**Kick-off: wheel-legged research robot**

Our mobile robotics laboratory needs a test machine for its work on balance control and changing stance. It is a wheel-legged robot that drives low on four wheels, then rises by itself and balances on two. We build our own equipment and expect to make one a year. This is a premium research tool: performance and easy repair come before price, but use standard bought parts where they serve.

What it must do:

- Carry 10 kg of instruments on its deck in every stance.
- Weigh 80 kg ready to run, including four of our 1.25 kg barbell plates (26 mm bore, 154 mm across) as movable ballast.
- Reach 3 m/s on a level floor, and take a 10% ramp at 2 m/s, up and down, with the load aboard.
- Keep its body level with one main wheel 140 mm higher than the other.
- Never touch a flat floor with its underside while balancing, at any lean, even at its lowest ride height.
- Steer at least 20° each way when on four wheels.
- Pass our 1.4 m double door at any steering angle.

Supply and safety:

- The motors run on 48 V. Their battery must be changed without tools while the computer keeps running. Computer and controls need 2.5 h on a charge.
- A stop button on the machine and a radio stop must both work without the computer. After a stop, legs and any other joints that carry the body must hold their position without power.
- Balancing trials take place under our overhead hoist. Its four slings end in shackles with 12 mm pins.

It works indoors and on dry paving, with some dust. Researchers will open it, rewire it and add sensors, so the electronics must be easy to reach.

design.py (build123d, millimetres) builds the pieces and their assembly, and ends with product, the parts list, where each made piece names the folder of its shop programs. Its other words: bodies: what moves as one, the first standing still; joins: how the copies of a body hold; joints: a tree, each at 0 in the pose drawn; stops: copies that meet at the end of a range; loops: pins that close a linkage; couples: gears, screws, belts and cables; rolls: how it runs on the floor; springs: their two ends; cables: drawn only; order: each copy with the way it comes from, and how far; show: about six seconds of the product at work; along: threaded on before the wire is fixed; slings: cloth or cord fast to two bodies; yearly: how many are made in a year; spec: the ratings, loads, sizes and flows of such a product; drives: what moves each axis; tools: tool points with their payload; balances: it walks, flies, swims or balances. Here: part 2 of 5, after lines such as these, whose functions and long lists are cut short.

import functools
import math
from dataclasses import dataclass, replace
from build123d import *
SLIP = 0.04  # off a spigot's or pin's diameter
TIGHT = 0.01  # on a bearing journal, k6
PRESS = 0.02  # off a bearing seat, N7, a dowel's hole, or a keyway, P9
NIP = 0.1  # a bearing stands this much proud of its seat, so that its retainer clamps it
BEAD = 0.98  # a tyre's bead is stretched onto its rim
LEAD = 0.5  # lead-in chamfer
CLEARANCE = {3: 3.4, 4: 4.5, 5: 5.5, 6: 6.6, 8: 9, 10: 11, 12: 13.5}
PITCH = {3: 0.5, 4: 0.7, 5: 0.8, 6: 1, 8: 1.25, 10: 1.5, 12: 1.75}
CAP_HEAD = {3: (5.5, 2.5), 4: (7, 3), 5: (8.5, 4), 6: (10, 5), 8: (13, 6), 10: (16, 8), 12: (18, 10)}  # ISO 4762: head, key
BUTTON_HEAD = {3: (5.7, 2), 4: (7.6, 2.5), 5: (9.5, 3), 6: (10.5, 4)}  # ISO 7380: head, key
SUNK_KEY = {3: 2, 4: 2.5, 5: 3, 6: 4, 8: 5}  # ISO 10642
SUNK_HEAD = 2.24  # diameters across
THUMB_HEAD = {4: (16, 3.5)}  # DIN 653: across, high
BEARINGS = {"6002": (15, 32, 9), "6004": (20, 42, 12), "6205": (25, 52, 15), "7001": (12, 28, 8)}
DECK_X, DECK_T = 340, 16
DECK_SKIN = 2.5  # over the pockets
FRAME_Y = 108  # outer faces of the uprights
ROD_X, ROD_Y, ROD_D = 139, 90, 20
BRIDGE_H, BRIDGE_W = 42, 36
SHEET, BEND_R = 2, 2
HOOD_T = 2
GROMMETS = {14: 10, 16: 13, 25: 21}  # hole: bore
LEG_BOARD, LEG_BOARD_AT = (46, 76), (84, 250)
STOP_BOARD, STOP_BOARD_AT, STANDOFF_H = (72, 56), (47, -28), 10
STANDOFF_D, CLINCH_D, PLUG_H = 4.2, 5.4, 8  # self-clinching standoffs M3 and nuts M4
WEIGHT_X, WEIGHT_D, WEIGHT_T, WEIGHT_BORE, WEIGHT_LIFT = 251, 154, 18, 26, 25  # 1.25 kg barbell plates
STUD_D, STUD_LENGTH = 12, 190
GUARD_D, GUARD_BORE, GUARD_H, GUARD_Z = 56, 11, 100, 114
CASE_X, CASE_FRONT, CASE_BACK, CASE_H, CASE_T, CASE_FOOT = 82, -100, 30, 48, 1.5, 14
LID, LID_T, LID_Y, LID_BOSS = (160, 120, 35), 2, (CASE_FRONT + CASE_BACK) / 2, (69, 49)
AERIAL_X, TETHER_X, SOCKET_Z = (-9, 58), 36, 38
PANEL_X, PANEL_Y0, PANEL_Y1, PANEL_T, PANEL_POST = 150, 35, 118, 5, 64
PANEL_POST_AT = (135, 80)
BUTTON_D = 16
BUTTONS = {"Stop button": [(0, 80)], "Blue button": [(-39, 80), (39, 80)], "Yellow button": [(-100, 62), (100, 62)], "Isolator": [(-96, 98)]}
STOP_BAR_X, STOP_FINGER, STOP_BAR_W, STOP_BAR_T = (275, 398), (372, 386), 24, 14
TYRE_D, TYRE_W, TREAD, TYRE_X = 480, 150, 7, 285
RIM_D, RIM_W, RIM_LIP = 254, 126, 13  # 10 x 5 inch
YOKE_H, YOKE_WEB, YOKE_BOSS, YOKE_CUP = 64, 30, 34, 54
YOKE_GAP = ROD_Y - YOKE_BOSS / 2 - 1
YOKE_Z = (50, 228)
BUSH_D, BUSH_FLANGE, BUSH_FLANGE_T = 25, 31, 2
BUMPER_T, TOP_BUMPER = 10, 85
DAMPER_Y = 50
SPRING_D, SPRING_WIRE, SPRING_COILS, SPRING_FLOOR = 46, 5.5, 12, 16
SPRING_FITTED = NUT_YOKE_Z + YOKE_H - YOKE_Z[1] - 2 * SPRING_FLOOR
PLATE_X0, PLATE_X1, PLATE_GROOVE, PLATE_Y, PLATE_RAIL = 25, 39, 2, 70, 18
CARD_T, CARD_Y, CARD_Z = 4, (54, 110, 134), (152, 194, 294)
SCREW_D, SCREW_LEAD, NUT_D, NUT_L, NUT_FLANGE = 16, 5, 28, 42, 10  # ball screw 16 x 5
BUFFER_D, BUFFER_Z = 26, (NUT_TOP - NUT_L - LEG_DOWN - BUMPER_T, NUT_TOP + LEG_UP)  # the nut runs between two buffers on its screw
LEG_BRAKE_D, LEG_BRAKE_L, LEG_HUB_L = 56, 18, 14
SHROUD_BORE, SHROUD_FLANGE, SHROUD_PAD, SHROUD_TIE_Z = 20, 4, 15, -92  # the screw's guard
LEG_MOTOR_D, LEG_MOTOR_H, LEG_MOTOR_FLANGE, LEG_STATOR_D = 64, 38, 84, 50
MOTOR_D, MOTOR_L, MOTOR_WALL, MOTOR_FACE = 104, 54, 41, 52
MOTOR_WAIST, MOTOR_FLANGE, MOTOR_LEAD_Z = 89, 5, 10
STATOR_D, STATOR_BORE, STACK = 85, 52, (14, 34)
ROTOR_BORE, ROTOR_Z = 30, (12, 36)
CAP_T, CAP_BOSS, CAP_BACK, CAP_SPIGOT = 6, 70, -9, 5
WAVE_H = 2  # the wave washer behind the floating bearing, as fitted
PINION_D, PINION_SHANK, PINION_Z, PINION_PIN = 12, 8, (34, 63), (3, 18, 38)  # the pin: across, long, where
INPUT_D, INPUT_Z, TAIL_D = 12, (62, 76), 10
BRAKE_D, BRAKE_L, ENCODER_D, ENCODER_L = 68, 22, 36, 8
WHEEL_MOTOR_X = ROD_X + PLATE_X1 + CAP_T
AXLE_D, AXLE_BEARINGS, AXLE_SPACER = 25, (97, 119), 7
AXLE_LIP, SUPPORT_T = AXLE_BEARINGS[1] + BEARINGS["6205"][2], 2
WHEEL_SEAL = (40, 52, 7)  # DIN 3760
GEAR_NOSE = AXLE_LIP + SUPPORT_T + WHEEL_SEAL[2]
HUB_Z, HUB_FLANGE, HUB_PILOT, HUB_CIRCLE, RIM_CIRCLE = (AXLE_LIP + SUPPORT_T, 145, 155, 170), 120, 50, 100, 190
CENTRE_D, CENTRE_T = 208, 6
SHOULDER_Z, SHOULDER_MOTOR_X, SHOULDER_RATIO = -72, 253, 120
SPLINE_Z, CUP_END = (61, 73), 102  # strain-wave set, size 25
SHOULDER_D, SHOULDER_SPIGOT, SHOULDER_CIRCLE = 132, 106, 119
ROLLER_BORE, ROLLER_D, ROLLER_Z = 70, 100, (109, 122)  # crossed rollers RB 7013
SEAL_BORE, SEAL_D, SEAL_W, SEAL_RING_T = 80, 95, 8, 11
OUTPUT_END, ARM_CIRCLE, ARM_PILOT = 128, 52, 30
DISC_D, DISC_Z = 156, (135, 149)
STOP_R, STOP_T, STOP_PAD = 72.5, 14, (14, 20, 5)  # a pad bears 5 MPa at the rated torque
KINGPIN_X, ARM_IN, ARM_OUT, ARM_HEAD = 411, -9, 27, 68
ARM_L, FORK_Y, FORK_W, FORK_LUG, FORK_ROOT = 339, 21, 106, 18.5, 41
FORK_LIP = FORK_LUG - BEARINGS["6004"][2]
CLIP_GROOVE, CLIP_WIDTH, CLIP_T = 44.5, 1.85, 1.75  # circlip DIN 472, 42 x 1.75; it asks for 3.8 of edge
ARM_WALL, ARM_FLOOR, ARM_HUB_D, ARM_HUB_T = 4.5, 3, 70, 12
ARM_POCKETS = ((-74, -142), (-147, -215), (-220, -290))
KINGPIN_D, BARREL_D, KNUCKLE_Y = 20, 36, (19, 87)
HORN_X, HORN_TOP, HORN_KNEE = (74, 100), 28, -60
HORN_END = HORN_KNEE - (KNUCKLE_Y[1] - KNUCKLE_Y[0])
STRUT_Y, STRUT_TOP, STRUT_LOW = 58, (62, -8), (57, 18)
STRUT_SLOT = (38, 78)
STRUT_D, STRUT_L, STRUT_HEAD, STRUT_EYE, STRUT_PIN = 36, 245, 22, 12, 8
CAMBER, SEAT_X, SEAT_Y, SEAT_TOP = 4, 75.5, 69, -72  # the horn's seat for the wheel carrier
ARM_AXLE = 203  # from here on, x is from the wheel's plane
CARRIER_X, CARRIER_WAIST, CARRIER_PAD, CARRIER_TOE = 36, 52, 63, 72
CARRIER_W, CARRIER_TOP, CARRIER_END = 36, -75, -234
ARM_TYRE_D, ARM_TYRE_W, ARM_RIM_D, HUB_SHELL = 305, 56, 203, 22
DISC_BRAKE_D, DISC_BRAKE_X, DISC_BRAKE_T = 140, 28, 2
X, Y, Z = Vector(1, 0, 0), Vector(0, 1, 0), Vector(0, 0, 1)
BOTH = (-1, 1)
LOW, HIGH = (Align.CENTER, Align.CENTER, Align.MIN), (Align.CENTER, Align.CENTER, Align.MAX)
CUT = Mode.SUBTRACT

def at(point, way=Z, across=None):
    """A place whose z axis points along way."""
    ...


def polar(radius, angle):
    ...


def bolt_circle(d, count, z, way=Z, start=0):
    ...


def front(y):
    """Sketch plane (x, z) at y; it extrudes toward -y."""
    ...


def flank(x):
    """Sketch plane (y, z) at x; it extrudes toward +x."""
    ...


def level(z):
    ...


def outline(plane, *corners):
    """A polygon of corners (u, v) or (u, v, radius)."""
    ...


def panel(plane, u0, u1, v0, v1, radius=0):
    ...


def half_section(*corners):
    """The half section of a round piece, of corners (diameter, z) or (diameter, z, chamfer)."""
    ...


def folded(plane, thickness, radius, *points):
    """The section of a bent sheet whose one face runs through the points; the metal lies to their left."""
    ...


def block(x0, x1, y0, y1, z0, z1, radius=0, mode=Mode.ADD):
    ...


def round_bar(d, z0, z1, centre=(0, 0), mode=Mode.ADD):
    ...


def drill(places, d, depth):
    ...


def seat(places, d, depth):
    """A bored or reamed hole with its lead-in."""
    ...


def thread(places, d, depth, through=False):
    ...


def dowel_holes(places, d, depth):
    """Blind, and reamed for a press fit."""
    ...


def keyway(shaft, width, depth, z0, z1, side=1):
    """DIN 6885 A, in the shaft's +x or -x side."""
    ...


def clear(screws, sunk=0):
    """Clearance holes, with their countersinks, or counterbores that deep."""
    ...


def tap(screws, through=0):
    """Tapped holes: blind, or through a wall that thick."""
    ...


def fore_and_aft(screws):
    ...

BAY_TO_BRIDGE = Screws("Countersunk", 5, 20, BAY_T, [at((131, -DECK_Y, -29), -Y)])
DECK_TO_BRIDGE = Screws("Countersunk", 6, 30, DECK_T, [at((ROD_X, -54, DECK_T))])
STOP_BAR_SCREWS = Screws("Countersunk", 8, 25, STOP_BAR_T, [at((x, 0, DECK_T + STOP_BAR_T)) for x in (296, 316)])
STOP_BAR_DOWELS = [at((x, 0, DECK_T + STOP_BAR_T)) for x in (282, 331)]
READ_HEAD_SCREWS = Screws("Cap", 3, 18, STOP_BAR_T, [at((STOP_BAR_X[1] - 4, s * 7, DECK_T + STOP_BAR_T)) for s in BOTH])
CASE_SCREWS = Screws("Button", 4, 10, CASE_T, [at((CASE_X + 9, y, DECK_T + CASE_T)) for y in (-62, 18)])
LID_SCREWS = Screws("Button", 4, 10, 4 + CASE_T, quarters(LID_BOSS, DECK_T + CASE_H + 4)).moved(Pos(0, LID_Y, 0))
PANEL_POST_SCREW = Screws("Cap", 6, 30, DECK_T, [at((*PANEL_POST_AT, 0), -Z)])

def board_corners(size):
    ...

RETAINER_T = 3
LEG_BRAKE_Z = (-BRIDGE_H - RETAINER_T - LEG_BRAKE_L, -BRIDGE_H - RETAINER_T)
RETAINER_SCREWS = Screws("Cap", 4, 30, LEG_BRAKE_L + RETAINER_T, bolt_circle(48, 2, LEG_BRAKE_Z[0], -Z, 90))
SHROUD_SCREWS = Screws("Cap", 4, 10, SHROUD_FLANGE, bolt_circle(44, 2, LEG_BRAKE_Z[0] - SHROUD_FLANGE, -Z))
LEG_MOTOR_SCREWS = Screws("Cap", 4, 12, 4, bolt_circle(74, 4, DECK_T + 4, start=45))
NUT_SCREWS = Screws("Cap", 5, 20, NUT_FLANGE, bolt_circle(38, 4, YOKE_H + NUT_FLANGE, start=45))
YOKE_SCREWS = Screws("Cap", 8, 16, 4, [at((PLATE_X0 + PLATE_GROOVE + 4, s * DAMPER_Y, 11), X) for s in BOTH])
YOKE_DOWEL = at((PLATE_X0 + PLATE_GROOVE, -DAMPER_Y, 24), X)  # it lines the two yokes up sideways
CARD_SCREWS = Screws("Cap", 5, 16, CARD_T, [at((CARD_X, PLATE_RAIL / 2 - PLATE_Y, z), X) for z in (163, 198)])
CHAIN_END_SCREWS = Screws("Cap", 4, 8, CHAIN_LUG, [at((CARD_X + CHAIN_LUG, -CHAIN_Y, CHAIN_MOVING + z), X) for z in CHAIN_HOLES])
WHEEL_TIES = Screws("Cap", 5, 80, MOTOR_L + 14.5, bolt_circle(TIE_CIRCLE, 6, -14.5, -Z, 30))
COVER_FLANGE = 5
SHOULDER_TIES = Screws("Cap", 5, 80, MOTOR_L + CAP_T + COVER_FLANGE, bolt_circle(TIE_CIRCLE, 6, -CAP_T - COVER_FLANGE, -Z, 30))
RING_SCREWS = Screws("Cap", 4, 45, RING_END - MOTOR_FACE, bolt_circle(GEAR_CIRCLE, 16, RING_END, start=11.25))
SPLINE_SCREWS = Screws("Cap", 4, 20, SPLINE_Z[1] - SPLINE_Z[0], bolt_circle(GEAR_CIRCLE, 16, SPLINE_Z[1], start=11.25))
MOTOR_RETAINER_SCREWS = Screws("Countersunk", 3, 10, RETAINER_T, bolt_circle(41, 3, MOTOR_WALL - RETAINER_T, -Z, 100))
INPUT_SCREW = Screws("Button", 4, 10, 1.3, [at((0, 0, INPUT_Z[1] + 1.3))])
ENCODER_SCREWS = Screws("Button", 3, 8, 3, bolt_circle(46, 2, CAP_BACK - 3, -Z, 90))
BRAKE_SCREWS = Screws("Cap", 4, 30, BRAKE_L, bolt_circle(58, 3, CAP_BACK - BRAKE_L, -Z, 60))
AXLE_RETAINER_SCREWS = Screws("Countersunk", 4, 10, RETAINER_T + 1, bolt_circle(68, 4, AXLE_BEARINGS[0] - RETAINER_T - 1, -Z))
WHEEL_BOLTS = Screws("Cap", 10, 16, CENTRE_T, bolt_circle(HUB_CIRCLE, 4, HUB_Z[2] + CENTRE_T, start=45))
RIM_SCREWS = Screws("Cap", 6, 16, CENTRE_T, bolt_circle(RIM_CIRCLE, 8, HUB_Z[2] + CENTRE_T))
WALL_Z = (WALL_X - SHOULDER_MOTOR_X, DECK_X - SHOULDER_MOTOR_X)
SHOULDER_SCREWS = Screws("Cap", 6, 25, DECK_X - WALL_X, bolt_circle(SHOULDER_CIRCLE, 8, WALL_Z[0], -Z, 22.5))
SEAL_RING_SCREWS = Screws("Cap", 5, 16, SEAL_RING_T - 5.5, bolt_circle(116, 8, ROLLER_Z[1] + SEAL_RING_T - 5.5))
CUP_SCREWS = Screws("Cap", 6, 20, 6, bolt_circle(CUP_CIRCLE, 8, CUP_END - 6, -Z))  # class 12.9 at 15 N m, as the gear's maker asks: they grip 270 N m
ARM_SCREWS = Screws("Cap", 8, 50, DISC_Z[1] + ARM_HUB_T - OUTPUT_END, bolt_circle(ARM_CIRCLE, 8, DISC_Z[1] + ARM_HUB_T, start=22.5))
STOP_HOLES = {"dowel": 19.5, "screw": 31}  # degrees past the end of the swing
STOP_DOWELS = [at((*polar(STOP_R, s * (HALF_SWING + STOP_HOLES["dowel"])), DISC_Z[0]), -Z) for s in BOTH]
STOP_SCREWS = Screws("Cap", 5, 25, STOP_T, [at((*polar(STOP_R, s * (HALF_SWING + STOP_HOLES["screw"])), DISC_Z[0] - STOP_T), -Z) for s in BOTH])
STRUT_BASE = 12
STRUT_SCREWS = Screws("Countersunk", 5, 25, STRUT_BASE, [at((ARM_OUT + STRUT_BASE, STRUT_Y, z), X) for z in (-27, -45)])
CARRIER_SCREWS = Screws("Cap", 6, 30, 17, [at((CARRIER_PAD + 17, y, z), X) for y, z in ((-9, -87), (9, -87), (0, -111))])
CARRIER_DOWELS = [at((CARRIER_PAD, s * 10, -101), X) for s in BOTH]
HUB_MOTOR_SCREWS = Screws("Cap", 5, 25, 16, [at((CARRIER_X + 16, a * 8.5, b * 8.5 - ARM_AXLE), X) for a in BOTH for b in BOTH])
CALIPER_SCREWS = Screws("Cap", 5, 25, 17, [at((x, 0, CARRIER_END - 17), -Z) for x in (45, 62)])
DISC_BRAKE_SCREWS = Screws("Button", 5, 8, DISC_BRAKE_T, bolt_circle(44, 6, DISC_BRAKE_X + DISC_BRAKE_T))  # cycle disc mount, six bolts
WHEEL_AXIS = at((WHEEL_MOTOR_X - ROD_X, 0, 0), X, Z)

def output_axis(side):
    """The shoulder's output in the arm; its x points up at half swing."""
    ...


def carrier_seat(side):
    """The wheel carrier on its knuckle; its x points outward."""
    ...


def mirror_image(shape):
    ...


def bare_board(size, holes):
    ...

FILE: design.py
def make_leg_board():
    return bare_board(LEG_BOARD, [(u, v, 3.2) for u, v in board_corners(LEG_BOARD)])


def make_stop_board():
    return bare_board(STOP_BOARD, [(u, v, 3.2) for u, v in board_corners(STOP_BOARD)])


# ================================================================ on the deck
def make_deck_enclosure():
    top, relief = DECK_T + CASE_H, 3 * CASE_T
    with BuildPart() as case:
        extrude(folded(front(CASE_BACK - relief), CASE_T, CASE_T, (CASE_X + CASE_FOOT + 1, DECK_T + CASE_T), (CASE_X, DECK_T + CASE_T), (CASE_X, top), (-CASE_X, top), (-CASE_X, DECK_T + CASE_T), (-CASE_X - CASE_FOOT - 1, DECK_T + CASE_T)), CASE_BACK - CASE_FRONT - 2 * relief)
        extrude(folded(flank(-CASE_X + relief), CASE_T, CASE_T, (CASE_BACK, DECK_T + 0.5), (CASE_BACK, top), (CASE_FRONT, top), (CASE_FRONT, DECK_T + 0.5)), 2 * (CASE_X - relief))
        clear(CASE_SCREWS)
        clear(CASE_SCREWS.mirrored(Plane.YZ))
        drill([at((x, CASE_FRONT, SOCKET_Z), -Y) for x in AERIAL_X], 6.4, CASE_T)
        drill([at((TETHER_X, CASE_FRONT, SOCKET_Z), -Y)], 12.4, CASE_T)
        block(8 - LID_BOSS[0], LID_BOSS[0] - 8, LID_Y - LID_BOSS[1] - 4, LID_Y + LID_BOSS[1] + 4, top - CASE_T, top, 6, CUT)  # open under the lid
        drill([p * Rot(180, 0, 0) for p in LID_SCREWS.mouths], CLINCH_D, CASE_T)
    return case.part


def make_button_panel():
    with BuildPart() as plate:
        with BuildSketch():
            add(panel(Plane.XY, -PANEL_X, PANEL_X, PANEL_Y0, PANEL_Y1, 5))
            with Locations(*(spot for spots in BUTTONS.values() for spot in spots)):
                Circle((BUTTON_D + 0.3) / 2, mode=CUT)
            with Locations(*((s * PANEL_POST_AT[0], PANEL_POST_AT[1]) for s in BOTH)):
                Circle(CLEARANCE[6] / 2, mode=CUT)
        extrude(amount=PANEL_T)
    return plate.part


def make_panel_post():
    with BuildPart() as post:
        revolve(half_section((0, 0), (18, 0, LEAD), (18, PANEL_POST, LEAD), (0, PANEL_POST)), Axis.Z)
        thread([at((0, 0, 0), -Z), at((0, 0, PANEL_POST))], 6, PANEL_POST_SCREW.depth)
    return post.part


def make_weight_post():
    top, pin = WEIGHT_LIFT + 2 * WEIGHT_T - 1, WEIGHT_BORE - 1
    with BuildPart() as post:
        revolve(half_section((STUD_D + 0.5, 0), (44, 0, 1), (44, WEIGHT_LIFT, LEAD), (pin, WEIGHT_LIFT), (pin, top, 1), (STUD_D + 0.5, top)), Axis.Z)
    return post.part


def make_foam_guard():
    with BuildPart() as guard:
        Cylinder(GUARD_D / 2, GUARD_H, align=LOW)
        Cylinder(GUARD_BORE / 2, GUARD_H, align=LOW, mode=CUT)
    return guard.part


def make_stop_bracket():
    top, tip = DECK_T + STOP_BAR_T, SHOULDER_Z + SHOULDER_D / 2 + 1
    with BuildPart() as bracket:
        extrude(outline(front(STOP_BAR_W / 2), (STOP_BAR_X[0], DECK_T), (STOP_FINGER[0], DECK_T, 3.5), (STOP_FINGER[0], tip), (STOP_FINGER[1], tip), (STOP_FINGER[1], DECK_T, 3.5), (STOP_BAR_X[1], DECK_T), (STOP_BAR_X[1], top, 2), (STOP_BAR_X[0], top, 2)), STOP_BAR_W)
        clear(STOP_BAR_SCREWS)
        drill(STOP_BAR_DOWELS, 8, STOP_BAR_T)  # the dowels take the stop's blow, so the read head keeps its place
        clear(READ_HEAD_SCREWS)
    return bracket.part


def make_stop_pad():
    with BuildPart() as pad:
        block(-STOP_PAD[0] / 2, STOP_PAD[0] / 2, -STOP_PAD[1] / 2, STOP_PAD[1] / 2, 0, STOP_PAD[2], 1)
    return pad.part


# ================================================================ legs
def yoke_outline(pads):
    with BuildSketch() as sketch:
        Rectangle(18, 2 * ROD_Y)
        Circle(YOKE_CUP / 2)
        with Locations((0, ROD_Y), (0, -ROD_Y)):
            Circle(YOKE_BOSS / 2)
        if pads:
            reach = PLATE_X0 + PLATE_GROOVE
            with Locations(*(((reach - 9) / 2, s * DAMPER_Y) for s in BOTH)):
                Rectangle(reach + 9, 18)
        fillet([v for v in sketch.vertices() if abs(abs(v.X) - 9) < 1e-6], 5.5)
    return sketch.sketch


def make_carriage_yoke():
    with BuildPart() as yoke:
        extrude(yoke_outline(pads=True), YOKE_H)
        block(-YOKE_CUP, YOKE_CUP, -YOKE_GAP, YOKE_GAP, YOKE_WEB, YOKE_H, mode=CUT)
        seat([at((0, s * ROD_Y, YOKE_H)) for s in BOTH], BUSH_D, YOKE_H)
        drill([at((0, 0, YOKE_WEB))], SPRING_D + 2, YOKE_WEB - SPRING_FLOOR)
        drill([at((0, 0, YOKE_WEB))], 30, YOKE_WEB)
        thread([at((0, s * DAMPER_Y, YOKE_WEB)) for s in BOTH], 6, YOKE_WEB / 2)
        tap(YOKE_SCREWS)
        dowel_holes([YOKE_DOWEL], 4, 6)
    return yoke.part


def make_nut_yoke():
    with BuildPart() as yoke:
        extrude(yoke_outline(pads=False), YOKE_H)
        block(-YOKE_CUP, YOKE_CUP, -YOKE_GAP, YOKE_GAP, 0, YOKE_H - YOKE_WEB, mode=CUT)
        seat([at((0, s * ROD_Y, YOKE_H)) for s in BOTH], BUSH_D, YOKE_H)
        drill([at((0, 0, YOKE_H - YOKE_WEB), -Z)], SPRING_D + 2, YOKE_WEB - SPRING_FLOOR)
        seat([at((0, 0, YOKE_H))], NUT_D, SPRING_FLOOR)  # ball nut to DIN 69051
        tap(NUT_SCREWS, SPRING_FLOOR)
        thread([at((0, s * DAMPER_Y, YOKE_H)) for s in BOTH], 10, YOKE_WEB, through=True)
    return yoke.part


def make_leg_plate():
    thick, foot, top, window = PLATE_X1 - PLATE_X0, MOTOR_D / 2 + 4, YOKE_Z[1] + YOKE_WEB + 6, PLATE_Y - PLATE_RAIL
    half = [(foot * 0.42, -foot, 20), (foot, -foot * 0.42, 20), (PLATE_Y, YOKE_Z[0] - 8, 10), (PLATE_Y, top, 4)]
    with BuildPart() as plate:
        extrude(outline(flank(PLATE_X0), *half, *((-y, z, r) for y, z, r in half[::-1])), thick)
        extrude(panel(flank(PLATE_X0), -window, window, YOKE_Z[0] + YOKE_WEB + 6, YOKE_Z[1] - 6, 12), thick, mode=CUT)
        for z in YOKE_Z:  # grooves that locate the yokes
            block(PLATE_X0, PLATE_X0 + PLATE_GROOVE, -PLATE_Y, PLATE_Y, z - 0.03, z + YOKE_WEB + 0.03, mode=CUT)
            clear(YOKE_SCREWS.moved(Pos(0, 0, z)), thick - PLATE_GROOVE - YOKE_SCREWS.grip)
            drill([Pos(thick, 0, z) * YOKE_DOWEL], 4, thick)
        for bottom, high in ((YOKE_Z[0] + 8, 23), (YOKE_Z[1], 31)):
            extrude(panel(flank(PLATE_X1 - 9), -37, 37, bottom, bottom + high, 8.5), 9, mode=CUT)
        seat([at((PLATE_X1, 0, 0), X)], CAP_BOSS, thick - 2)
        extrude(panel(flank(PLATE_X1 - 8), -4, 4, 26, YOKE_Z[0] + YOKE_WEB + 12, 3.5), 8, mode=CUT)  # the encoder's lead
        clear(WHEEL_TIES.moved(WHEEL_AXIS), 5.5)
        tap(fore_and_aft(CARD_SCREWS), thick)
    return plate.part


def make_board_plate():
    """It carries the leg's board and the cable carrier's moving end; x runs forward and y up."""
    (inner, outer, nose), (bottom, knee, top) = CARD_Y, CARD_Z
    card = lambda screws: replace(screws, places=[at((-p.position.Y, p.position.Z, screws.grip + CARD_T * (screws is CHAIN_END_SCREWS))) for p in screws.places])
    with BuildPart() as plate:
        extrude(outline(Plane.XY, (inner, bottom, 4), (nose, bottom, 4), (nose, knee, 4), (outer, knee + nose - outer, 6), (outer, top, 4), (inner, top, 4)), CARD_T)
        clear(card(CARD_SCREWS))
        tap(card(CHAIN_END_SCREWS), CARD_T)
        drill([Pos(LEG_BOARD_AT[0] + u, LEG_BOARD_AT[1] + v, CARD_T) for u, v in board_corners(LEG_BOARD)], STANDOFF_D, CARD_T)
    return plate.part


def make_spring():
    with BuildPart() as spring:
        Cylinder(SPRING_D / 2, SPRING_FITTED, align=LOW)
        Cylinder(SPRING_D / 2 - SPRING_WIRE, SPRING_FITTED, align=LOW, mode=CUT)
    return spring.part


def make_bumper_ring():
    with BuildPart() as ring:
        Cylinder(YOKE_BOSS / 2, BUMPER_T, align=LOW)
        Cylinder(ROD_D / 2 + 0.5, BUMPER_T, align=LOW, mode=CUT)
    return ring.part


def make_screw_buffer():
    with BuildPart() as buffer:
        Cylinder(BUFFER_D / 2, BUMPER_T, align=LOW)
        Cylinder(SCREW_D / 2 + 0.5, BUMPER_T, align=LOW, mode=CUT)
    return buffer.part


def make_screw_guard():
    # It keeps the leads off the ball screw, and its end carries the nut's upper buffer
    top, end = LEG_BRAKE_Z[0], BUFFER_Z[1] + BUMPER_T
    with BuildPart() as guard:
        block(-LEG_BRAKE_D / 2, LEG_BRAKE_D / 2, -SHROUD_PAD, SHROUD_PAD, top - SHROUD_FLANGE, top, 8)
        block(-SHROUD_PAD, SHROUD_PAD, -SHROUD_PAD, SHROUD_PAD, SHROUD_TIE_Z - SHROUD_PAD, top, 1)  # flats for the tie bases
        round_bar(BUFFER_D, end, top)
        round_bar(SHROUD_BORE, end, top, mode=CUT)
        clear(SHROUD_SCREWS)
    return guard.part


def make_screw_bridge():
    _, outside, wide = BEARINGS["7001"]
    half = [(BRIDGE_W / 2, 30, 6), (6, 44, 8.5), (6, FRAME_Y, 0), (-BRIDGE_W / 2 + 2, FRAME_Y, 0), (-BRIDGE_W / 2 + 2, 44, 8.5), (-BRIDGE_W / 2, 30, 6)]
    back = Pos(-ROD_X, 0, 0)
    with BuildPart() as bridge:
        extrude(outline(level(NIP - BRIDGE_H), *half, *((x, -y, r) for x, y, r in half[::-1])), BRIDGE_H - NIP)
        round_bar(24 - SLIP, 0, 3)  # pilot in the deck
        seat([at((0, 0, NIP - BRIDGE_H), -Z)], outside, 2 * wide - NIP)
        drill([at((0, 0, 3))], 20, BRIDGE_H)
        for s in BOTH:
            block(-12, 3, s * 77 - 15, s * 77 + 15, -BRIDGE_H, 0, 5.5, CUT)
            block(-BRIDGE_W, BRIDGE_W, s * 61 - 31, s * 61 + 31, -BRIDGE_H, -BRIDGE_H / 2, mode=CUT)
        tap(RETAINER_SCREWS)
        tap(fore_and_aft(DECK_TO_BRIDGE).moved(back))
        tap(fore_and_aft(BAY_TO_BRIDGE).moved(back))
    return bridge.part


def make_screw_retainer():
    with BuildPart() as plate:
        with BuildSketch():
            RectangleRounded(BRIDGE_W - 2, 58, 10)
            Circle(12, mode=CUT)
            with Locations(*((0, p.position.Y) for p in RETAINER_SCREWS.places)):
                Circle(CLEARANCE[4] / 2, mode=CUT)
        extrude(amount=RETAINER_T)
    return plate.part


SLEEVE_Z = (-BRIDGE_H + 2 * BEARINGS["7001"][2], DECK_T + 4)


def make_rotor_sleeve():
    length = SLEEVE_Z[1] - SLEEVE_Z[0]
    with BuildPart() as sleeve:
        revolve(half_section((12.1, 0), (16, 0, 0.3), (16, length, 0.3), (12.1, length)), Axis.Z)
    return sleeve.part


def make_leg_motor_housing():
    pilot, top = LEG_STATOR_D + 6 - SLIP, LEG_MOTOR_H
    with BuildPart() as housing:
        revolve(half_section((LEG_STATOR_D, -2.5, LEAD), (pilot, -2.5, LEAD), (pilot, 0), (LEG_MOTOR_FLANGE, 0, LEAD), (LEG_MOTOR_FLANGE, 4, LEAD), (LEG_MOTOR_D, 4), (LEG_MOTOR_D, top, 1.5), (0, top), (0, top - 2.5), (46, top - 2.5), (46, 20), (LEG_STATOR_D, 20)), Axis.Z)
        drill([at((0, 0, top))], 12, 3)  # for the encoder
        clear(LEG_MOTOR_SCREWS.moved(Pos(0, 0, -DECK_T)))
        drill([at((0, -LEG_MOTOR_D / 2, 28), -Y)], 6, 12)
    return housing.part


# ================================================================ motors
def make_motor_housing():
    _, outside, wide = BEARINGS["6002"]
    with BuildPart() as housing:
        revolve(half_section((STATOR_D, 0, LEAD), (MOTOR_D, 0, LEAD), (MOTOR_D, MOTOR_FLANGE), (MOTOR_WAIST, MOTOR_FLANGE), (MOTOR_WAIST, MOTOR_L - MOTOR_FLANGE), (MOTOR_D, MOTOR_L - MOTOR_FLANGE), (MOTOR_D, MOTOR_L, LEAD), (STATOR_D, MOTOR_L, LEAD), (STATOR_D, MOTOR_FACE), (27, MOTOR_FACE), (27, MOTOR_WALL + wide), (outside, MOTOR_WALL + wide), (outside, MOTOR_WALL + NIP, LEAD), (STATOR_D - 4, MOTOR_WALL + NIP), (STATOR_D - 4, STACK[1]), (STATOR_D, STACK[1])), Axis.Z)
        clear(WHEEL_TIES)
        tap(RING_SCREWS, MOTOR_FACE - MOTOR_WALL)
        tap(MOTOR_RETAINER_SCREWS, MOTOR_FACE - MOTOR_WALL)
        drill([at((MOTOR_WAIST / 2, 0, MOTOR_LEAD_Z), X)], 8, 4)  # the motor's lead
    return housing.part


def make_motor_retainer():
    """It clamps the front bearing in its seat, against the gear's thrust either way."""
    with BuildPart() as ring:
        round_bar(STATOR_BORE - 1, MOTOR_WALL - RETAINER_T, MOTOR_WALL)
        round_bar(27, 0, MOTOR_WALL, mode=CUT)
        clear(MOTOR_RETAINER_SCREWS)
    return ring.part


def make_motor_cap():
    _, outside, wide = BEARINGS["6002"]
    spigot, boss, floor = STATOR_D - SLIP, CAP_BOSS - SLIP, CAP_SPIGOT - wide - WAVE_H
    with BuildPart() as cap:
        revolve(half_section((26, CAP_BACK), (boss, CAP_BACK, LEAD), (boss, -CAP_T), (MOTOR_D, -CAP_T, LEAD), (MOTOR_D, 0, LEAD), (spigot, 0), (spigot, CAP_SPIGOT, LEAD), (outside + PRESS, CAP_SPIGOT, LEAD), (outside + PRESS, floor), (26, floor)), Axis.Z)  # this bearing floats
        clear(WHEEL_TIES)
        tap(ENCODER_SCREWS, CAP_SPIGOT - CAP_BACK)
        tap(BRAKE_SCREWS, CAP_SPIGOT - CAP_BACK)
    return cap.part


INPUT_KEY = (4, 2.5, INPUT_Z[0] + 2, INPUT_Z[1] - 2)  # width, depth, from, to
BRAKE_KEY = (3, 1.8, CAP_BACK - 17, CAP_BACK - 5)


ROTOR_JOURNAL, FRONT_RING = BEARINGS["6002"][0] + TIGHT, MOTOR_WALL + BEARINGS["6002"][2]
PINION_PIN_AT = at((PINION_PIN[1] / 2, 0, PINION_PIN[2]), X)


def rotor_shaft(tail, *nose):
    """nose: its corners from the front journal on."""
    journal, rotor, back = ROTOR_JOURNAL, ROTOR_BORE - SLIP, CAP_SPIGOT - BEARINGS["6002"][2] - 1
    with BuildPart() as shaft:
        revolve(half_section((0, tail), (TAIL_D - 0.02, tail, LEAD), (TAIL_D - 0.02, back), (journal, back, LEAD), (journal, CAP_SPIGOT), (19, CAP_SPIGOT, 0.3), (19, ROTOR_Z[0] - 2), (34, ROTOR_Z[0] - 2, 0.3), (34, ROTOR_Z[0], 0.3), (rotor, ROTOR_Z[0]), (rotor, ROTOR_Z[1], LEAD), (19, ROTOR_Z[1]), (19, MOTOR_WALL, 0.3), (journal, MOTOR_WALL), *nose), Axis.Z)
    return shaft.part


def make_wheel_rotor_shaft():
    """The sun pinion's shank is pressed into its end, and pinned."""
    with BuildPart() as shaft:
        add(rotor_shaft(CAP_BACK - ENCODER_L + 1, (ROTOR_JOURNAL, MOTOR_FACE, LEAD), (0, MOTOR_FACE)))
        dowel_holes([at((0, 0, MOTOR_FACE))], PINION_SHANK, MOTOR_FACE - PINION_Z[0] + 1)
        drill([PINION_PIN_AT * Pos(0, 0, 1)], PINION_PIN[0] - PRESS, PINION_PIN[1] + 2)
    return shaft.part


def make_shoulder_rotor_shaft():
    """The end screw clamps the front bearing's inner ring through the wave generator's hub."""
    step, stub = FRONT_RING - 0.5, INPUT_D - 0.02
    with BuildPart() as shaft:
        add(rotor_shaft(CAP_BACK - BRAKE_L - ENCODER_L + 1, (ROTOR_JOURNAL, step, 0.3), (stub, step), (stub, INPUT_Z[1], LEAD), (0, INPUT_Z[1])))
        keyway(INPUT_D, *INPUT_KEY)
        keyway(TAIL_D, *BRAKE_KEY)
        thread([at((0, 0, INPUT_Z[1]))], 4, INPUT_SCREW.depth)
    return shaft.part


# ================================================================ wheel drive
def make_gear_housing():
    outside, lip, seal = BEARINGS["6205"][1], AXLE_LIP, WHEEL_SEAL[1]
    with BuildPart() as housing:
        revolve(half_section((STATOR_D, MOTOR_L, LEAD), (MOTOR_D, MOTOR_L, LEAD), (MOTOR_D, 74, 1), (92, 74), (92, 104, 3), (61, 104), (61, GEAR_NOSE, 1), (seal, GEAR_NOSE, LEAD), (seal, lip + SUPPORT_T), (46, lip + SUPPORT_T), (46, lip), (outside, lip), (outside, AXLE_BEARINGS[0] + NIP, LEAD), (STATOR_D, AXLE_BEARINGS[0] + NIP)), Axis.Z)
        tap(WHEEL_TIES)
        tap(AXLE_RETAINER_SCREWS, 104 - AXLE_BEARINGS[0])
    return housing.part


def make_axle_retainer():
    with BuildPart() as ring:
        round_bar(82, AXLE_BEARINGS[0] - AXLE_RETAINER_SCREWS.grip, AXLE_BEARINGS[0])
        round_bar(46, 0, AXLE_BEARINGS[0], mode=CUT)
        clear(AXLE_RETAINER_SCREWS)
    return ring.part


HUB_KEY = (8, 4, HUB_Z[0] + 2, HUB_Z[3] - 4)  # two, opposite: 90 MPa on the hub at the peak torque
HUB_KEYWAY = AXLE_D / 2 + 3.3  # DIN 6885, 8 x 7
AXLE_WASHER = 3
AXLE_START, AXLE_COLLAR, AXLE_END = 78, 90, HUB_Z[3] + AXLE_WASHER + 13
AXLE_STUB, AXLE_SQUARE, AXLE_THREAD, AXLE_HOLLOW = 24, 18, 20, 10
AXLE_RELIEF = (17.7, HUB_Z[3] - 2, HUB_Z[3] + 1.5)  # diameter, from, to


def make_axle():
    journal, hub = AXLE_D + TIGHT, AXLE_D - 0.02
    relief, neck, threaded = AXLE_RELIEF
    with BuildPart() as axle:
        revolve(half_section((0, AXLE_START), (AXLE_STUB, AXLE_START, 1), (AXLE_STUB, AXLE_COLLAR), (31, AXLE_COLLAR, LEAD), (31, AXLE_BEARINGS[0], 0.3), (journal, AXLE_BEARINGS[0]), (journal, AXLE_LIP), (hub, AXLE_LIP), (hub, neck, LEAD), (relief, neck), (relief, threaded), (AXLE_THREAD, threaded), (AXLE_THREAD, AXLE_END, 1.2), (AXLE_HOLLOW, AXLE_END), (AXLE_HOLLOW, AXLE_BEARINGS[0]), (0, AXLE_BEARINGS[0])), Axis.Z)  # thread M20 x 1.5
        with BuildSketch(level(AXLE_START)):  # the square that the planet carrier drives
            Circle(AXLE_STUB)
            Rectangle(AXLE_SQUARE - SLIP, AXLE_SQUARE - SLIP, mode=CUT)
        extrude(amount=AXLE_COLLAR - AXLE_START, mode=CUT)
        for side in BOTH:
            keyway(AXLE_D, *HUB_KEY, side)
    return axle.part


def spacer_ring(bore, outside, length):
    with BuildPart() as ring:
        revolve(half_section((bore, 0, 0.3), (outside, 0, 0.3), (outside, length, 0.3), (bore, length, 0.3)), Axis.Z)
    return ring.part


def make_inner_spacer():
    return spacer_ring(AXLE_D + 0.2, 31, AXLE_SPACER)


def make_outer_spacer():
    return spacer_ring(46, BEARINGS["6205"][1] - 0.2, AXLE_SPACER)

def make_wheel_hub():
    nose, back, face, end = HUB_Z
    with BuildPart() as hub:
        revolve(half_section((AXLE_D, nose, LEAD), (WHEEL_SEAL[0], nose, 1), (WHEEL_SEAL[0], back), (HUB_FLANGE, back, 1), (HUB_FLANGE, face, 1), (HUB_PILOT - 0.1, face), (HUB_PILOT - 0.1, end, 1), (AXLE_D, end, LEAD)), Axis.Z)
        block(-HUB_KEYWAY, HUB_KEYWAY, -HUB_KEY[0] / 2, HUB_KEY[0] / 2, nose, end, mode=CUT)
        tap(WHEEL_BOLTS, face - back)
        drill(bolt_circle(84, 4, face), 24, face - back)
    return hub.part


def make_wheel_centre():
    z = HUB_Z[2]
    with BuildPart() as centre:
        round_bar(CENTRE_D, z, z + CENTRE_T)
        seat([at((0, 0, z + CENTRE_T))], HUB_PILOT, CENTRE_T)
        with BuildSketch(level(z)) as windows:
            Circle(85)
            Circle(40, mode=CUT)
            Rectangle(CENTRE_D, 32, rotation=45, mode=CUT)
            Rectangle(CENTRE_D, 32, rotation=-45, mode=CUT)
            fillet(windows.vertices(), 9)
        extrude(amount=CENTRE_T, mode=CUT)
        clear(WHEEL_BOLTS)
        clear(RIM_SCREWS)
    return centre.part


# ================================================================ shoulder drive
PILOT_END = MOTOR_FACE + 0.2


def make_shoulder_housing():
    """Its inner flange carries the circular spline, so that the cup is meshed before the wave generator goes in."""
    spigot, pilot, face, step = SHOULDER_SPIGOT - 3 * SLIP, STATOR_D - SLIP, ROLLER_Z[1] - NIP, SPLINE_Z[1] + 3
    with BuildPart() as housing:
        revolve(half_section((64, PILOT_END, LEAD), (pilot, PILOT_END, LEAD), (pilot, MOTOR_L), (spigot, MOTOR_L, 1), (spigot, WALL_Z[1]), (SHOULDER_D, WALL_Z[1], LEAD), (SHOULDER_D, face, LEAD), (ROLLER_D, face, LEAD), (ROLLER_D, ROLLER_Z[0]), (92, ROLLER_Z[0]), (92, step), (STATOR_D, step, LEAD), (STATOR_D, SPLINE_Z[0]), (64, SPLINE_Z[0])), Axis.Z)
        for screws in (SHOULDER_TIES, SHOULDER_SCREWS, SEAL_RING_SCREWS):
            tap(screws)
        tap(SPLINE_SCREWS, SPLINE_Z[0] - PILOT_END)
    return housing.part


def make_seal_ring():
    z0, z1 = ROLLER_Z[1], ROLLER_Z[1] + SEAL_RING_T
    with BuildPart() as ring:
        revolve(half_section((91, z0, 0.3), (SHOULDER_D, z0, LEAD), (SHOULDER_D, z1, LEAD), (SEAL_D, z1, LEAD), (SEAL_D, z1 - SEAL_W), (91, z1 - SEAL_W)), Axis.Z)
        clear(SEAL_RING_SCREWS, 5.5)
    return ring.part


ARM_DOWELS, ARM_DOWEL_FOOT = bolt_circle(ARM_CIRCLE, 2, DISC_Z[1] + ARM_HUB_T), OUTPUT_END - 9


def make_output_hub():
    """All its holes are blind, so that the gear's grease stays in."""
    journal, end = ROLLER_BORE - 0.01, OUTPUT_END - NIP
    with BuildPart() as hub:
        revolve(half_section((0, CUP_END - 3), (20 - SLIP, CUP_END - 3, LEAD), (20 - SLIP, CUP_END), (SEAL_BORE, CUP_END, LEAD), (SEAL_BORE, ROLLER_Z[0], 0.3), (journal, ROLLER_Z[0]), (journal, end, LEAD), (16, end), (16, CUP_END + 3), (0, CUP_END + 3)), Axis.Z)
        tap(CUP_SCREWS)
        tap(ARM_SCREWS)
        dowel_holes(bolt_circle(ARM_CIRCLE, 2, end), 6, end - ARM_DOWEL_FOOT)
    return hub.part


def make_output_disc():
    z0, z1 = DISC_Z
    with BuildPart() as disc:
        revolve(half_section((ROLLER_BORE + 2 * SLIP, ROLLER_Z[1], LEAD), (SEAL_BORE, ROLLER_Z[1], 1), (SEAL_BORE, z0), (DISC_D, z0, LEAD), (DISC_D, z1, 1), (ARM_PILOT - SLIP, z1), (ARM_PILOT - SLIP, z1 + 4, LEAD), (0, z1 + 4), (0, OUTPUT_END), (ROLLER_BORE + 2 * SLIP, OUTPUT_END)), Axis.Z)
        drill([at((0, 0, z1 + 4))], 20, z1 + 4 - OUTPUT_END)
        clear(ARM_SCREWS)
        drill(ARM_DOWELS, 6, ARM_SCREWS.grip)
        revolve(half_section((SEAL_BORE - 4, z1), (SEAL_BORE - 4, z0 + 3), (132, z0 + 3), (132, z1)), Axis.Z, mode=CUT)
        drill(STOP_DOWELS, 6 - PRESS, z1 - z0)
        tap(STOP_SCREWS, z1 - z0)
    return disc.part


def make_stop_block():
    """At the end of the swing its face lies flat on the finger's pad."""
    face, inner = STOP_BAR_W / 2 + STOP_PAD[2], SHOULDER_D / 2 + 1
    outer = inner + STOP_PAD[1] - 1
    with BuildPart() as stop:
        with BuildSketch():
            add(outline(Plane.XY, (45, face), (outer, face, 1), (outer, face + 5, 3), (66, 45, 6), (45, 45)))
            Circle(inner, mode=CUT)
        extrude(amount=STOP_T)
        drill([at((*polar(STOP_R, STOP_HOLES["dowel"]), STOP_T))], 6, STOP_T)
        drill([at((*polar(STOP_R, STOP_HOLES["screw"]), STOP_T))], CLEARANCE[STOP_SCREWS.d], STOP_T)
    return stop.part


BRAKE_COVER_END = CAP_BACK - BRAKE_L - ENCODER_L - 8


def make_brake_cover():
    face = -CAP_T
    with BuildPart() as cover:
        revolve(half_section((78, face, LEAD), (MOTOR_D, face, LEAD), (MOTOR_D, face - COVER_FLANGE, LEAD), (83, face - COVER_FLANGE), (83, BRAKE_COVER_END - 2.5, 1.5), (16, BRAKE_COVER_END - 2.5), (16, BRAKE_COVER_END), (78, BRAKE_COVER_END)), Axis.Z)
        clear(SHOULDER_TIES)
    return cover.part


# ================================================================ arms
def arm_edge(rear, z):
    """Where the arm's straight front or rear edge runs at z."""
    (y0, z0), (y1, z1) = ARM_EDGES[rear]
    return y0 + (y1 - y0) * (z - z0) / (z1 - z0)


def tangent_from_head(point, turn):
    angle = math.degrees(math.atan2(point[1], point[0]) + turn * math.acos(ARM_HEAD / math.hypot(*point)))
    return polar(ARM_HEAD, angle), point


ARM_EDGES = (tangent_from_head((FORK_Y, -296), -1), tangent_from_head((FORK_Y + FORK_W, -286), 1))


@functools.cache
def make_upper_arm_right():
    (front_top, front_knee), (rear_top, rear_knee) = ARM_EDGES
    y0, y1, end, root = FORK_Y, FORK_Y + FORK_W, -ARM_L - ARM_OUT, -ARM_L + FORK_ROOT
    _, outside, wide = BEARINGS["6004"]
    with BuildPart() as arm:
        with BuildSketch(flank(-ARM_OUT)):
            Circle(ARM_HEAD)
            add(outline(Plane.XY, front_top, (*front_knee, 60), (y0, end), (y0 + FORK_LUG, end), (y0 + FORK_LUG, root, 8.5), (y1 - FORK_LUG, root, 8.5), (y1 - FORK_LUG, end), (y1, end), (*rear_knee, 60), rear_top))
        extrude(amount=2 * ARM_OUT)
        with BuildSketch(front(y1)):  # the fork's round lugs stand out on the inner side
            with Locations((0, -ARM_L)):
                Circle(ARM_OUT)
            blend = polar(ARM_OUT, 135)
            add(outline(Plane.XY, (ARM_OUT, -ARM_L), (ARM_OUT, ARM_HEAD), (ARM_IN, ARM_HEAD), (ARM_IN, -ARM_L + blend[1] + ARM_IN - blend[0], 5.5), (blend[0], blend[1] - ARM_L)))
        extrude(amount=y1 + ARM_HEAD, mode=Mode.INTERSECT)
        with BuildSketch(flank(ARM_IN + ARM_HUB_T)) as bowl:
            Circle(ARM_HEAD - ARM_WALL)
            with Locations((STRUT_Y + 9, -45)):
                RectangleRounded(40, 56, 8, mode=CUT)
            fillet([v for v in bowl.vertices() if abs(math.hypot(v.X, v.Y) - ARM_HEAD + ARM_WALL) < 1e-4 and v.Y < -1], 6.5)
        extrude(amount=ARM_OUT - ARM_IN, mode=CUT)
        with BuildSketch(flank(ARM_IN + ARM_FLOOR)) as moat:
            add(bowl.sketch_local)
            Circle(ARM_HUB_D / 2, mode=CUT)
            add(panel(Plane.XY, 0, ARM_HEAD, -ARM_HEAD, 0), mode=CUT)
            fillet([v for v in moat.vertices() if min(abs(v.X), abs(v.Y)) < 1e-4 and v.X > -1 and v.Y < 1], 6.5)
        extrude(amount=ARM_HUB_T, mode=CUT)
        for top, bottom in ARM_POCKETS:
            corners = [(arm_edge(rear, z) + (-ARM_WALL if rear else ARM_WALL), z, 6.5) for rear, z in ((0, top), (0, bottom), (1, bottom), (1, top))]
            extrude(outline(flank(ARM_IN + ARM_FLOOR), *corners), ARM_OUT - ARM_IN, mode=CUT)
        seat([at((ARM_IN, 0, 0), -X)], ARM_PILOT, ARM_HUB_T)
        clear(ARM_SCREWS.moved(output_axis(1)))
        drill([output_axis(1) * p for p in ARM_DOWELS], 6, ARM_HUB_T)
        tap(STRUT_SCREWS)
        seat([at((0, y0, -ARM_L), -Y)], outside - PRESS, FORK_LUG)
        drill([at((0, y1 - FORK_LUG, -ARM_L), -Y)], outside - PRESS, wide)  # bored in line, through the front seat
        drill([at((0, y0 + FORK_LIP, -ARM_L), Y)], CLIP_GROOVE, CLIP_WIDTH)
        drill([at((0, y1, -ARM_L), Y)], outside - 4, FORK_W)
    return arm.part


def make_upper_arm_left():
    return mirror_image(make_upper_arm_right())


@functools.cache
def make_knuckle_right():
    (y0, y1), (x0, x1), r = KNUCKLE_Y, HORN_X, 5.5
    with BuildPart() as knuckle:
        with BuildSketch(front(y1)) as plan:
            Circle(BARREL_D / 2)
            add(outline(Plane.XY, (0, 16), (40, 20, r), (48, 32, 2), (76, 32, 2), (82, HORN_TOP, r), (x1, HORN_TOP, 2), (x1, HORN_END), (x0, HORN_END), (x0, -68, r), (42, -20, r), (0, -16)))
            fillet([v for v in plan.vertices() if abs(math.hypot(v.X, v.Y) - BARREL_D / 2) < 1e-4 and v.X > 0 and abs(v.Y) > 1], r)
        extrude(amount=y1 - y0)
        with BuildSketch(flank(-BARREL_D)):  # the horn curves back to the wheel carrier
            with Locations((y1, HORN_KNEE)):
                Circle(y1 - y0)
            add(panel(Plane.XY, y0, y1, HORN_KNEE, BARREL_D))
        extrude(amount=x1 + BARREL_D, mode=Mode.INTERSECT)
        seat([at((0, y0, 0), -Y)], KINGPIN_D, y1 - y0)
        for d, spots in ((9, ((88, 17), (88, -15), (50, -10))), (12, ((88, 2), (64, -27))), (7, ((68, -44),))):
            drill([at((x, y0, z), -Y) for x, z in spots], d, 36)
        for top, bottom, deep in ((-25, -46, 22), (-51, -78, 18)):
            extrude(panel(front(y0 + deep), x0 + 3, x1 - 3, bottom, top, 3.5), deep, mode=CUT)
        extrude(outline(front(y0 + 5), (32, 10, 3.5), (65, 10, 3.5), (65, 25, 3.5), (78, 25, 3.5), (78, -17, 3.5), (59, -17, 3.5), (59, -1, 3.5), (32, -1, 3.5)), 5, mode=CUT)
        extrude(outline(front(y1), (27, 13, r), (44, 15, r), (52, 27, r), (95, 23, r), (95, -60, r), (75, -60, r), (45, -15, r), (27, -13, r)), 28, mode=CUT)
        slot = STRUT_Y - FORK_Y
        block(*STRUT_SLOT, slot - STRUT_EYE / 2 - 0.2, slot + STRUT_EYE / 2 + 0.2, STRUT_LOW[1] - 13, 33, 5.5, CUT)
        drill([at((STRUT_LOW[0], y0, STRUT_LOW[1]), -Y)], STRUT_PIN - PRESS, y1 - y0)
        with Locations(carrier_seat(1) * Pos(CARRIER_PAD, 0, SEAT_TOP)):
            Box(10, 2 * SEAT_Y, y1 - y0, align=(Align.MAX, Align.CENTER, Align.MAX), mode=CUT)
        clear(CARRIER_SCREWS.moved(carrier_seat(1)), 10)
        drill([carrier_seat(1) * p * Pos(0, 0, x1 - x0) for p in CARRIER_DOWELS], 6, x1 - x0)
    return knuckle.part


def make_knuckle_left():
    return mirror_image(make_knuckle_right())


KINGPIN_END, KINGPIN_THREAD, KINGPIN_HOLLOW, KINGPIN_WASHER = FORK_W - FORK_LIP - 0.5, 22, 60, 4


def make_kingpin():
    d, threaded = KINGPIN_D - 0.01, KINGPIN_END - KINGPIN_THREAD
    with BuildPart() as pin:
        revolve(half_section((13, 0, LEAD), (26, 0, LEAD), (26, FORK_LIP), (d, FORK_LIP), (d, KINGPIN_END, 1), (12, KINGPIN_END), (12, threaded), (12 - PITCH[12], threaded), (12 - PITCH[12], KINGPIN_HOLLOW), (13, KINGPIN_HOLLOW)), Axis.Z)
    return pin.part


def make_wheel_carrier():
    knee = HORN_END + 8
    with BuildPart() as carrier:
        extrude(outline(front(CARRIER_W / 2), (CARRIER_X, CARRIER_TOP, 6), (CARRIER_PAD, CARRIER_TOP, 2), (CARRIER_PAD, knee, 2), (CARRIER_WAIST, knee - 11, 6.5), (CARRIER_TOE, CARRIER_END), (CARRIER_X, CARRIER_END)), CARRIER_W)
        extrude(panel(flank(CARRIER_X), -13, 13, -ARM_AXLE + 21, knee - 6, 6.5), 11, mode=CUT)
        extrude(panel(flank(CARRIER_X + HUB_MOTOR_SCREWS.grip), -15, 15, -ARM_AXLE - 15, -ARM_AXLE + 15, 5.5), 30, mode=CUT)
        seat([at((CARRIER_X, 0, -ARM_AXLE), -X)], 12, HUB_MOTOR_SCREWS.grip)
        clear(HUB_MOTOR_SCREWS)
        tap(CARRIER_SCREWS)
        tap(CALIPER_SCREWS)
        drill(CARRIER_DOWELS, 6 - PRESS, CARRIER_PAD - CARRIER_X)
    return carrier.part


STRUT_BOLT = 40  # the shoulder screw's shoulder
CLEVIS_GAP, CLEVIS_W = STRUT_HEAD + 0.4, STRUT_BOLT - 0.4


@functools.cache
def make_strut_bracket_right():
    """A clevis for the actuator's upper eye."""
    (x, z), base, back = STRUT_TOP, ARM_OUT + STRUT_BASE, STRUT_Y + CLEVIS_W / 2
    with BuildPart() as bracket:
        with BuildSketch(front(back)):
            with Locations((x, z)):
                Circle(10)
            add(outline(Plane.XY, (ARM_OUT, z + 10), (x, z + 10), (x, z - 10), (base, z - 10, 8.5), (base, -54), (ARM_OUT, -54)))
        extrude(amount=CLEVIS_W)
        block(base, x + 10, STRUT_Y - CLEVIS_GAP / 2, STRUT_Y + CLEVIS_GAP / 2, -54, z + 10, mode=CUT)
        drill([at((x, back, z), Y)], STRUT_PIN, CLEVIS_W)
        clear(STRUT_SCREWS)
    return bracket.part


def make_strut_bracket_left():
    return mirror_image(make_strut_bracket_right())


def make_brake_disc():
    with BuildPart() as disc:
        with BuildSketch(level(DISC_BRAKE_X)) as face:
            Circle(52)
            Circle(30, mode=CUT)
            for k in range(3):
                Rectangle(DISC_BRAKE_D, 10, rotation=60 * k, mode=CUT)
            fillet(face.vertices(), 4)
        round_bar(DISC_BRAKE_D, DISC_BRAKE_X, DISC_BRAKE_X + DISC_BRAKE_T)
        extrude(face.sketch, DISC_BRAKE_T, mode=CUT)
        round_bar(34, 0, 2 * DISC_BRAKE_X, mode=CUT)
        clear(DISC_BRAKE_SCREWS)
    return disc.part


# ================================================================ bought parts; their outsides
def make_screw(kind, d, length):
    tip = PITCH[d] * 0.6
    shank = [(0, -length), (d, -length, tip)]
    if kind == "Cap":
        head, key = CAP_HEAD[d]
        corners, top = shank + [(d, 0), (head, 0), (head, d, d / 10), (0, d)], d
    elif kind == "Button":
        head, key = BUTTON_HEAD[d]
        corners, top = shank + [(d, 0), (head, 0), (head, 0.1 * d), (0.85 * head, 0.3 * d), (0.6 * head, 0.55 * d), (0, 0.55 * d)], 0.55 * d
    elif kind == "Thumb":
        head, high = THUMB_HEAD[d]
        return turned(*shank, (d, 0), (head, 0, LEAD), (head, high, LEAD), (0, high))
    else:
        head, key = SUNK_HEAD * d, SUNK_KEY[d]
        corners, top = shank + [(d, (d - head) / 2), (head, 0), (0, 0)], 0
    with BuildPart() as screw:
        revolve(half_section(*corners), Axis.Z)
        with BuildSketch(level(top)):
            RegularPolygon(key / 2, 6, major_radius=False)
        extrude(amount=-(0.55 if kind == "Cap" else 0.35) * d, mode=CUT)
    return screw.part


def make_nut(d, flats, high):
    with BuildPart() as nut:
        with BuildSketch():
            RegularPolygon(flats / 2, 6, major_radius=False)
            Circle(d / 2, mode=CUT)
        extrude(amount=high)
    return nut.part


def turned(*corners):
    with BuildPart() as piece:
        revolve(half_section(*corners), Axis.Z)
    return piece.part


def make_ring(bore, outside, z0, z1):
    return turned((bore, z0), (outside, z0), (outside, z1), (bore, z1))


def make_inner_ring(size):
    bore, outside, wide = BEARINGS[size]
    return make_ring(bore, bore + 0.32 * (outside - bore), 0, wide)


def make_outer_ring(size):
    bore, outside, wide = BEARINGS[size]
    gap, race = bore + 0.32 * (outside - bore) + 0.1, outside - 0.3 * (outside - bore)
    return turned((gap, 0.5), (race, 0.5), (race, 0), (outside, 0, 0.3), (outside, wide, 0.3), (race, wide), (race, wide - 0.5), (gap, wide - 0.5))


def make_open_ring(size, balls):
    """The outer ring of an unshielded bearing, with its balls and their solid cage."""
    bore, outside, wide = BEARINGS[size]
    gap, race = bore + 0.32 * (outside - bore) + 0.1, outside - 0.3 * (outside - bore)
    ball = 0.29 * (outside - bore)
    with BuildPart() as ring:
        round_bar(outside, 0, wide)
        chamfer(ring.edges().filter_by(GeomType.CIRCLE), 0.3)
        round_bar(race, 0, wide, mode=CUT)
        add(make_ring(gap, race + 1, wide / 3, wide - 0.5))
        with Locations(*bolt_circle((bore + outside) / 2, balls, wide / 2)):
            Sphere(ball / 2)
        round_bar(gap, 0, wide, mode=CUT)
    return ring.part


def make_circlip():
    with BuildPart() as clip:
        with BuildSketch():
            Circle(CLIP_GROOVE / 2)
            with Locations((0, -1)):
                Circle(CLIP_GROOVE / 2 - 3.3, mode=CUT)
            with Locations((0, -CLIP_GROOVE / 2)):
                Rectangle(8, 12, mode=CUT)
        extrude(amount=CLIP_T)
    return clip.part


def make_wave_washer():
    """As fitted; it is 3.5 high when free."""
    outside, thick = BEARINGS["6002"][1] - 0.4, 0.4
    wave = [(outside / 4 * k, (WAVE_H + 0.2 - thick) * (1 - k % 2)) for k in range(-3, 4)]
    with BuildPart() as washer:
        with BuildSketch(front(outside / 2)):
            with BuildLine():
                under = Spline(*wave, tangents=[(1, 0)] * len(wave))
                over = Spline(*((x, z + thick) for x, z in wave), tangents=[(1, 0)] * len(wave))
                Line(under @ 0, over @ 0)
                Line(under @ 1, over @ 1)
            make_face()
        extrude(amount=outside)
        round_bar(outside, -1, WAVE_H + 1, mode=Mode.INTERSECT)
        round_bar(27.2, -1, WAVE_H + 1, mode=CUT)
    return washer.part


def make_grommet(hole):
    """For a wall that lies under z = 0."""
    bore, lip, under = GROMMETS[hole], hole + 4, -DECK_SKIN
    return turned((bore, 1.5, 0.5), (lip, 1.5, 1), (lip, 0), (hole, 0), (hole, under), (hole + 2.4, under), (hole + 2.4, under - 1.5, 1), (bore, under - 1.5, 0.5))


def make_tie_base(bundle, side=19, saddle=2):
    """A stick-on base with a cable tie round a bundle of that diameter, which runs along x."""
    with BuildPart() as base:
        block(-side / 2, side / 2, -side / 2, side / 2, 0, 2, 2)
        block(-4, 4, -4, 4, 0, saddle)
        with Locations(at((0, 0, bundle / 2 + saddle), X)):
            Cylinder(bundle / 2 + 1, 3.6)
            Cylinder(bundle / 2, 3.6, mode=CUT)
    return base.part


def make_clinch_nut():
    return turned((4, -0.9), (CLINCH_D, -0.9), (CLINCH_D, 0), (7.9, 0), (7.9, 2), (4, 2))


def make_dowel(d, length):
    tip = min(0.6, d / 10)
    return turned((0, 0), (d, 0, tip), (d, length, tip), (0, length))


def make_key(shaft, width, depth, z0, z1, high):
    with BuildPart() as key:
        with BuildSketch(flank(shaft / 2 - depth)):
            with Locations((0, (z0 + z1) / 2)):
                SlotOverall(z1 - z0, width, rotation=90)
        extrude(amount=high)
    return key.part


def make_rivet():
    grip = SHEET + HOOD_T
    return turned((0, 2.4), (4, 1.8), (7, 0), (4, 0), (4, -grip), (7, -grip), (4, -grip - 1.8), (0, -grip - 2.4))


def keyed_bore(shaft, width, reach, z0, z1):
    round_bar(shaft, z0, z1, mode=CUT)
    block(0, reach, -width / 2, width / 2, z0, z1, mode=CUT)


def knob(radius, z, tilt, high, *corners):
    """A tread block whose top lies at that radius and z, leaning toward the tyre's side; corners are (round, across)."""
    top = Pos(radius, 0, z) * Rot(0, -tilt, 0) * Plane.YZ.location
    with BuildPart() as lug:
        extrude(outline(Plane(top), *corners), -high)
    return lug.part


def tread(lug, count, start=0):
    with PolarLocations(0, count, start_angle=start):
        add(lug)


def make_main_tyre():
    """19 x 6-10, with H-shaped blocks along the crown and C-shaped ones on the shoulders."""
    r, bead, half, wall = TYRE_D / 2 - TREAD, RIM_D / 2, TYRE_W / 2, 7
    outer = [(BEAD * bead, RIM_W / 2, 0), (bead + RIM_LIP + 1, RIM_W / 2, 0), (176, half + 2, 60), (r - 14, half - 8, 26), (r + 3, 0, 180)]
    inner = [(BEAD * bead, RIM_W / 2 - 9, 0), (bead + RIM_LIP + 3, RIM_W / 2 - 7, 0), (176, half + 2 - wall, 53), (r - 14 - wall, half - 8 - wall, 19), (r + 3 - wall, 0, 173)]
    across = lambda side: side + [(u, -v, radius) for u, v, radius in side[-2::-1]]
    h_half = [(15, 16), (15, 6), (8, 4), (8, -4), (15, -6), (15, -16)]
    c_shape = [(22, -14), (22, 15), (10, 15), (8, -3), (-8, -3), (-10, 15), (-22, 15), (-22, -14)]
    with BuildPart() as tyre:
        revolve(outline(Plane.XZ, *across(outer), *across(inner)[::-1]), Axis.Z)
        tread(knob(TYRE_D / 2 - 0.5, 0, 0, TREAD + 3, *h_half, *((-u, -v) for u, v in h_half)), 36)
        for s in BOTH:
            tread(knob(TYRE_D / 2 - 7.5, s * 44, s * 15, TREAD + 4, *((u, s * v) for u, v in c_shape)), 24, 3.75 * s)
    return tyre.part


RIM_FACE = HUB_Z[2] + WHEEL_MOTOR_X - TYRE_X


def make_main_rim():
    r, w, wall, well = RIM_D / 2, RIM_W / 2, 3, RIM_D / 2 - 14
    outer = [(r + RIM_LIP, w), (r, w), (r, 34), (well, 24), (well, -24), (r, -34), (r, -w), (r + RIM_LIP, -w)]
    inner = [(r + RIM_LIP, -w - wall), (r - wall, -w - wall), (r - wall, -36), (well - wall, -26), (well - wall, 26), (r - wall, 36), (r - wall, RIM_FACE - 8), (RIM_CIRCLE / 2 - 8, RIM_FACE - 8), (RIM_CIRCLE / 2 - 8, RIM_FACE), (RIM_CIRCLE / 2 + 12, RIM_FACE), (RIM_CIRCLE / 2 + 12, RIM_FACE - 4), (r - wall, RIM_FACE - 4), (r - wall, w + wall), (r + RIM_LIP, w + wall)]
    with BuildPart() as rim:
        revolve(outline(Plane.XZ, *outer, *inner), Axis.Z)
        tap(RIM_SCREWS.moved(Pos(0, 0, WHEEL_MOTOR_X - TYRE_X)), 8)
        with Locations(at((well - 1, 0, 12), X)):  # the angled valve, behind a window of the wheel's centre
            Cylinder(4, well - 69, align=HIGH)
        round_bar(7.5, 12, RIM_FACE - 2, (73, 0))
    return rim.part


ARM_RIM_W, ARM_RIM_LIP = 30, 7


def make_arm_tyre():
    """12 1/2 x 2 1/4, knobbly."""
    tube, knobs = ARM_TYRE_W / 2 - 2, 3
    centre, bead = ARM_TYRE_D / 2 - knobs - tube, ARM_RIM_D / 2
    with BuildPart() as tyre:
        with BuildSketch(Plane.XZ):
            with Locations((centre, 0)):
                Circle(tube)
            add(panel(Plane.XY, BEAD * bead, centre, -ARM_RIM_W / 2, ARM_RIM_W / 2))
            add(panel(Plane.XY, bead - 10, bead + ARM_RIM_LIP + 1, ARM_RIM_W / 2, tube), mode=CUT)
            add(panel(Plane.XY, bead - 10, bead + ARM_RIM_LIP + 1, -tube, -ARM_RIM_W / 2), mode=CUT)
            add(panel(Plane.XY, bead - 10, BEAD * bead, -tube, tube), mode=CUT)
            with Locations((centre + 2, 0)):
                Circle(tube - 6, mode=CUT)
            add(panel(Plane.XY, bead - 10, centre, -9, 9), mode=CUT)
        revolve(axis=Axis.Z)
        for row, tilt in enumerate((-66, -33, 0, 33, 66)):
            out, z = polar(tube + knobs, tilt)
            tread(knob(centre + out, z, tilt, knobs + 2, (6, 4.5), (-6, 4.5), (-6, -4.5), (6, -4.5)), 44, 180 / 44 * (row % 2))
    return tyre.part
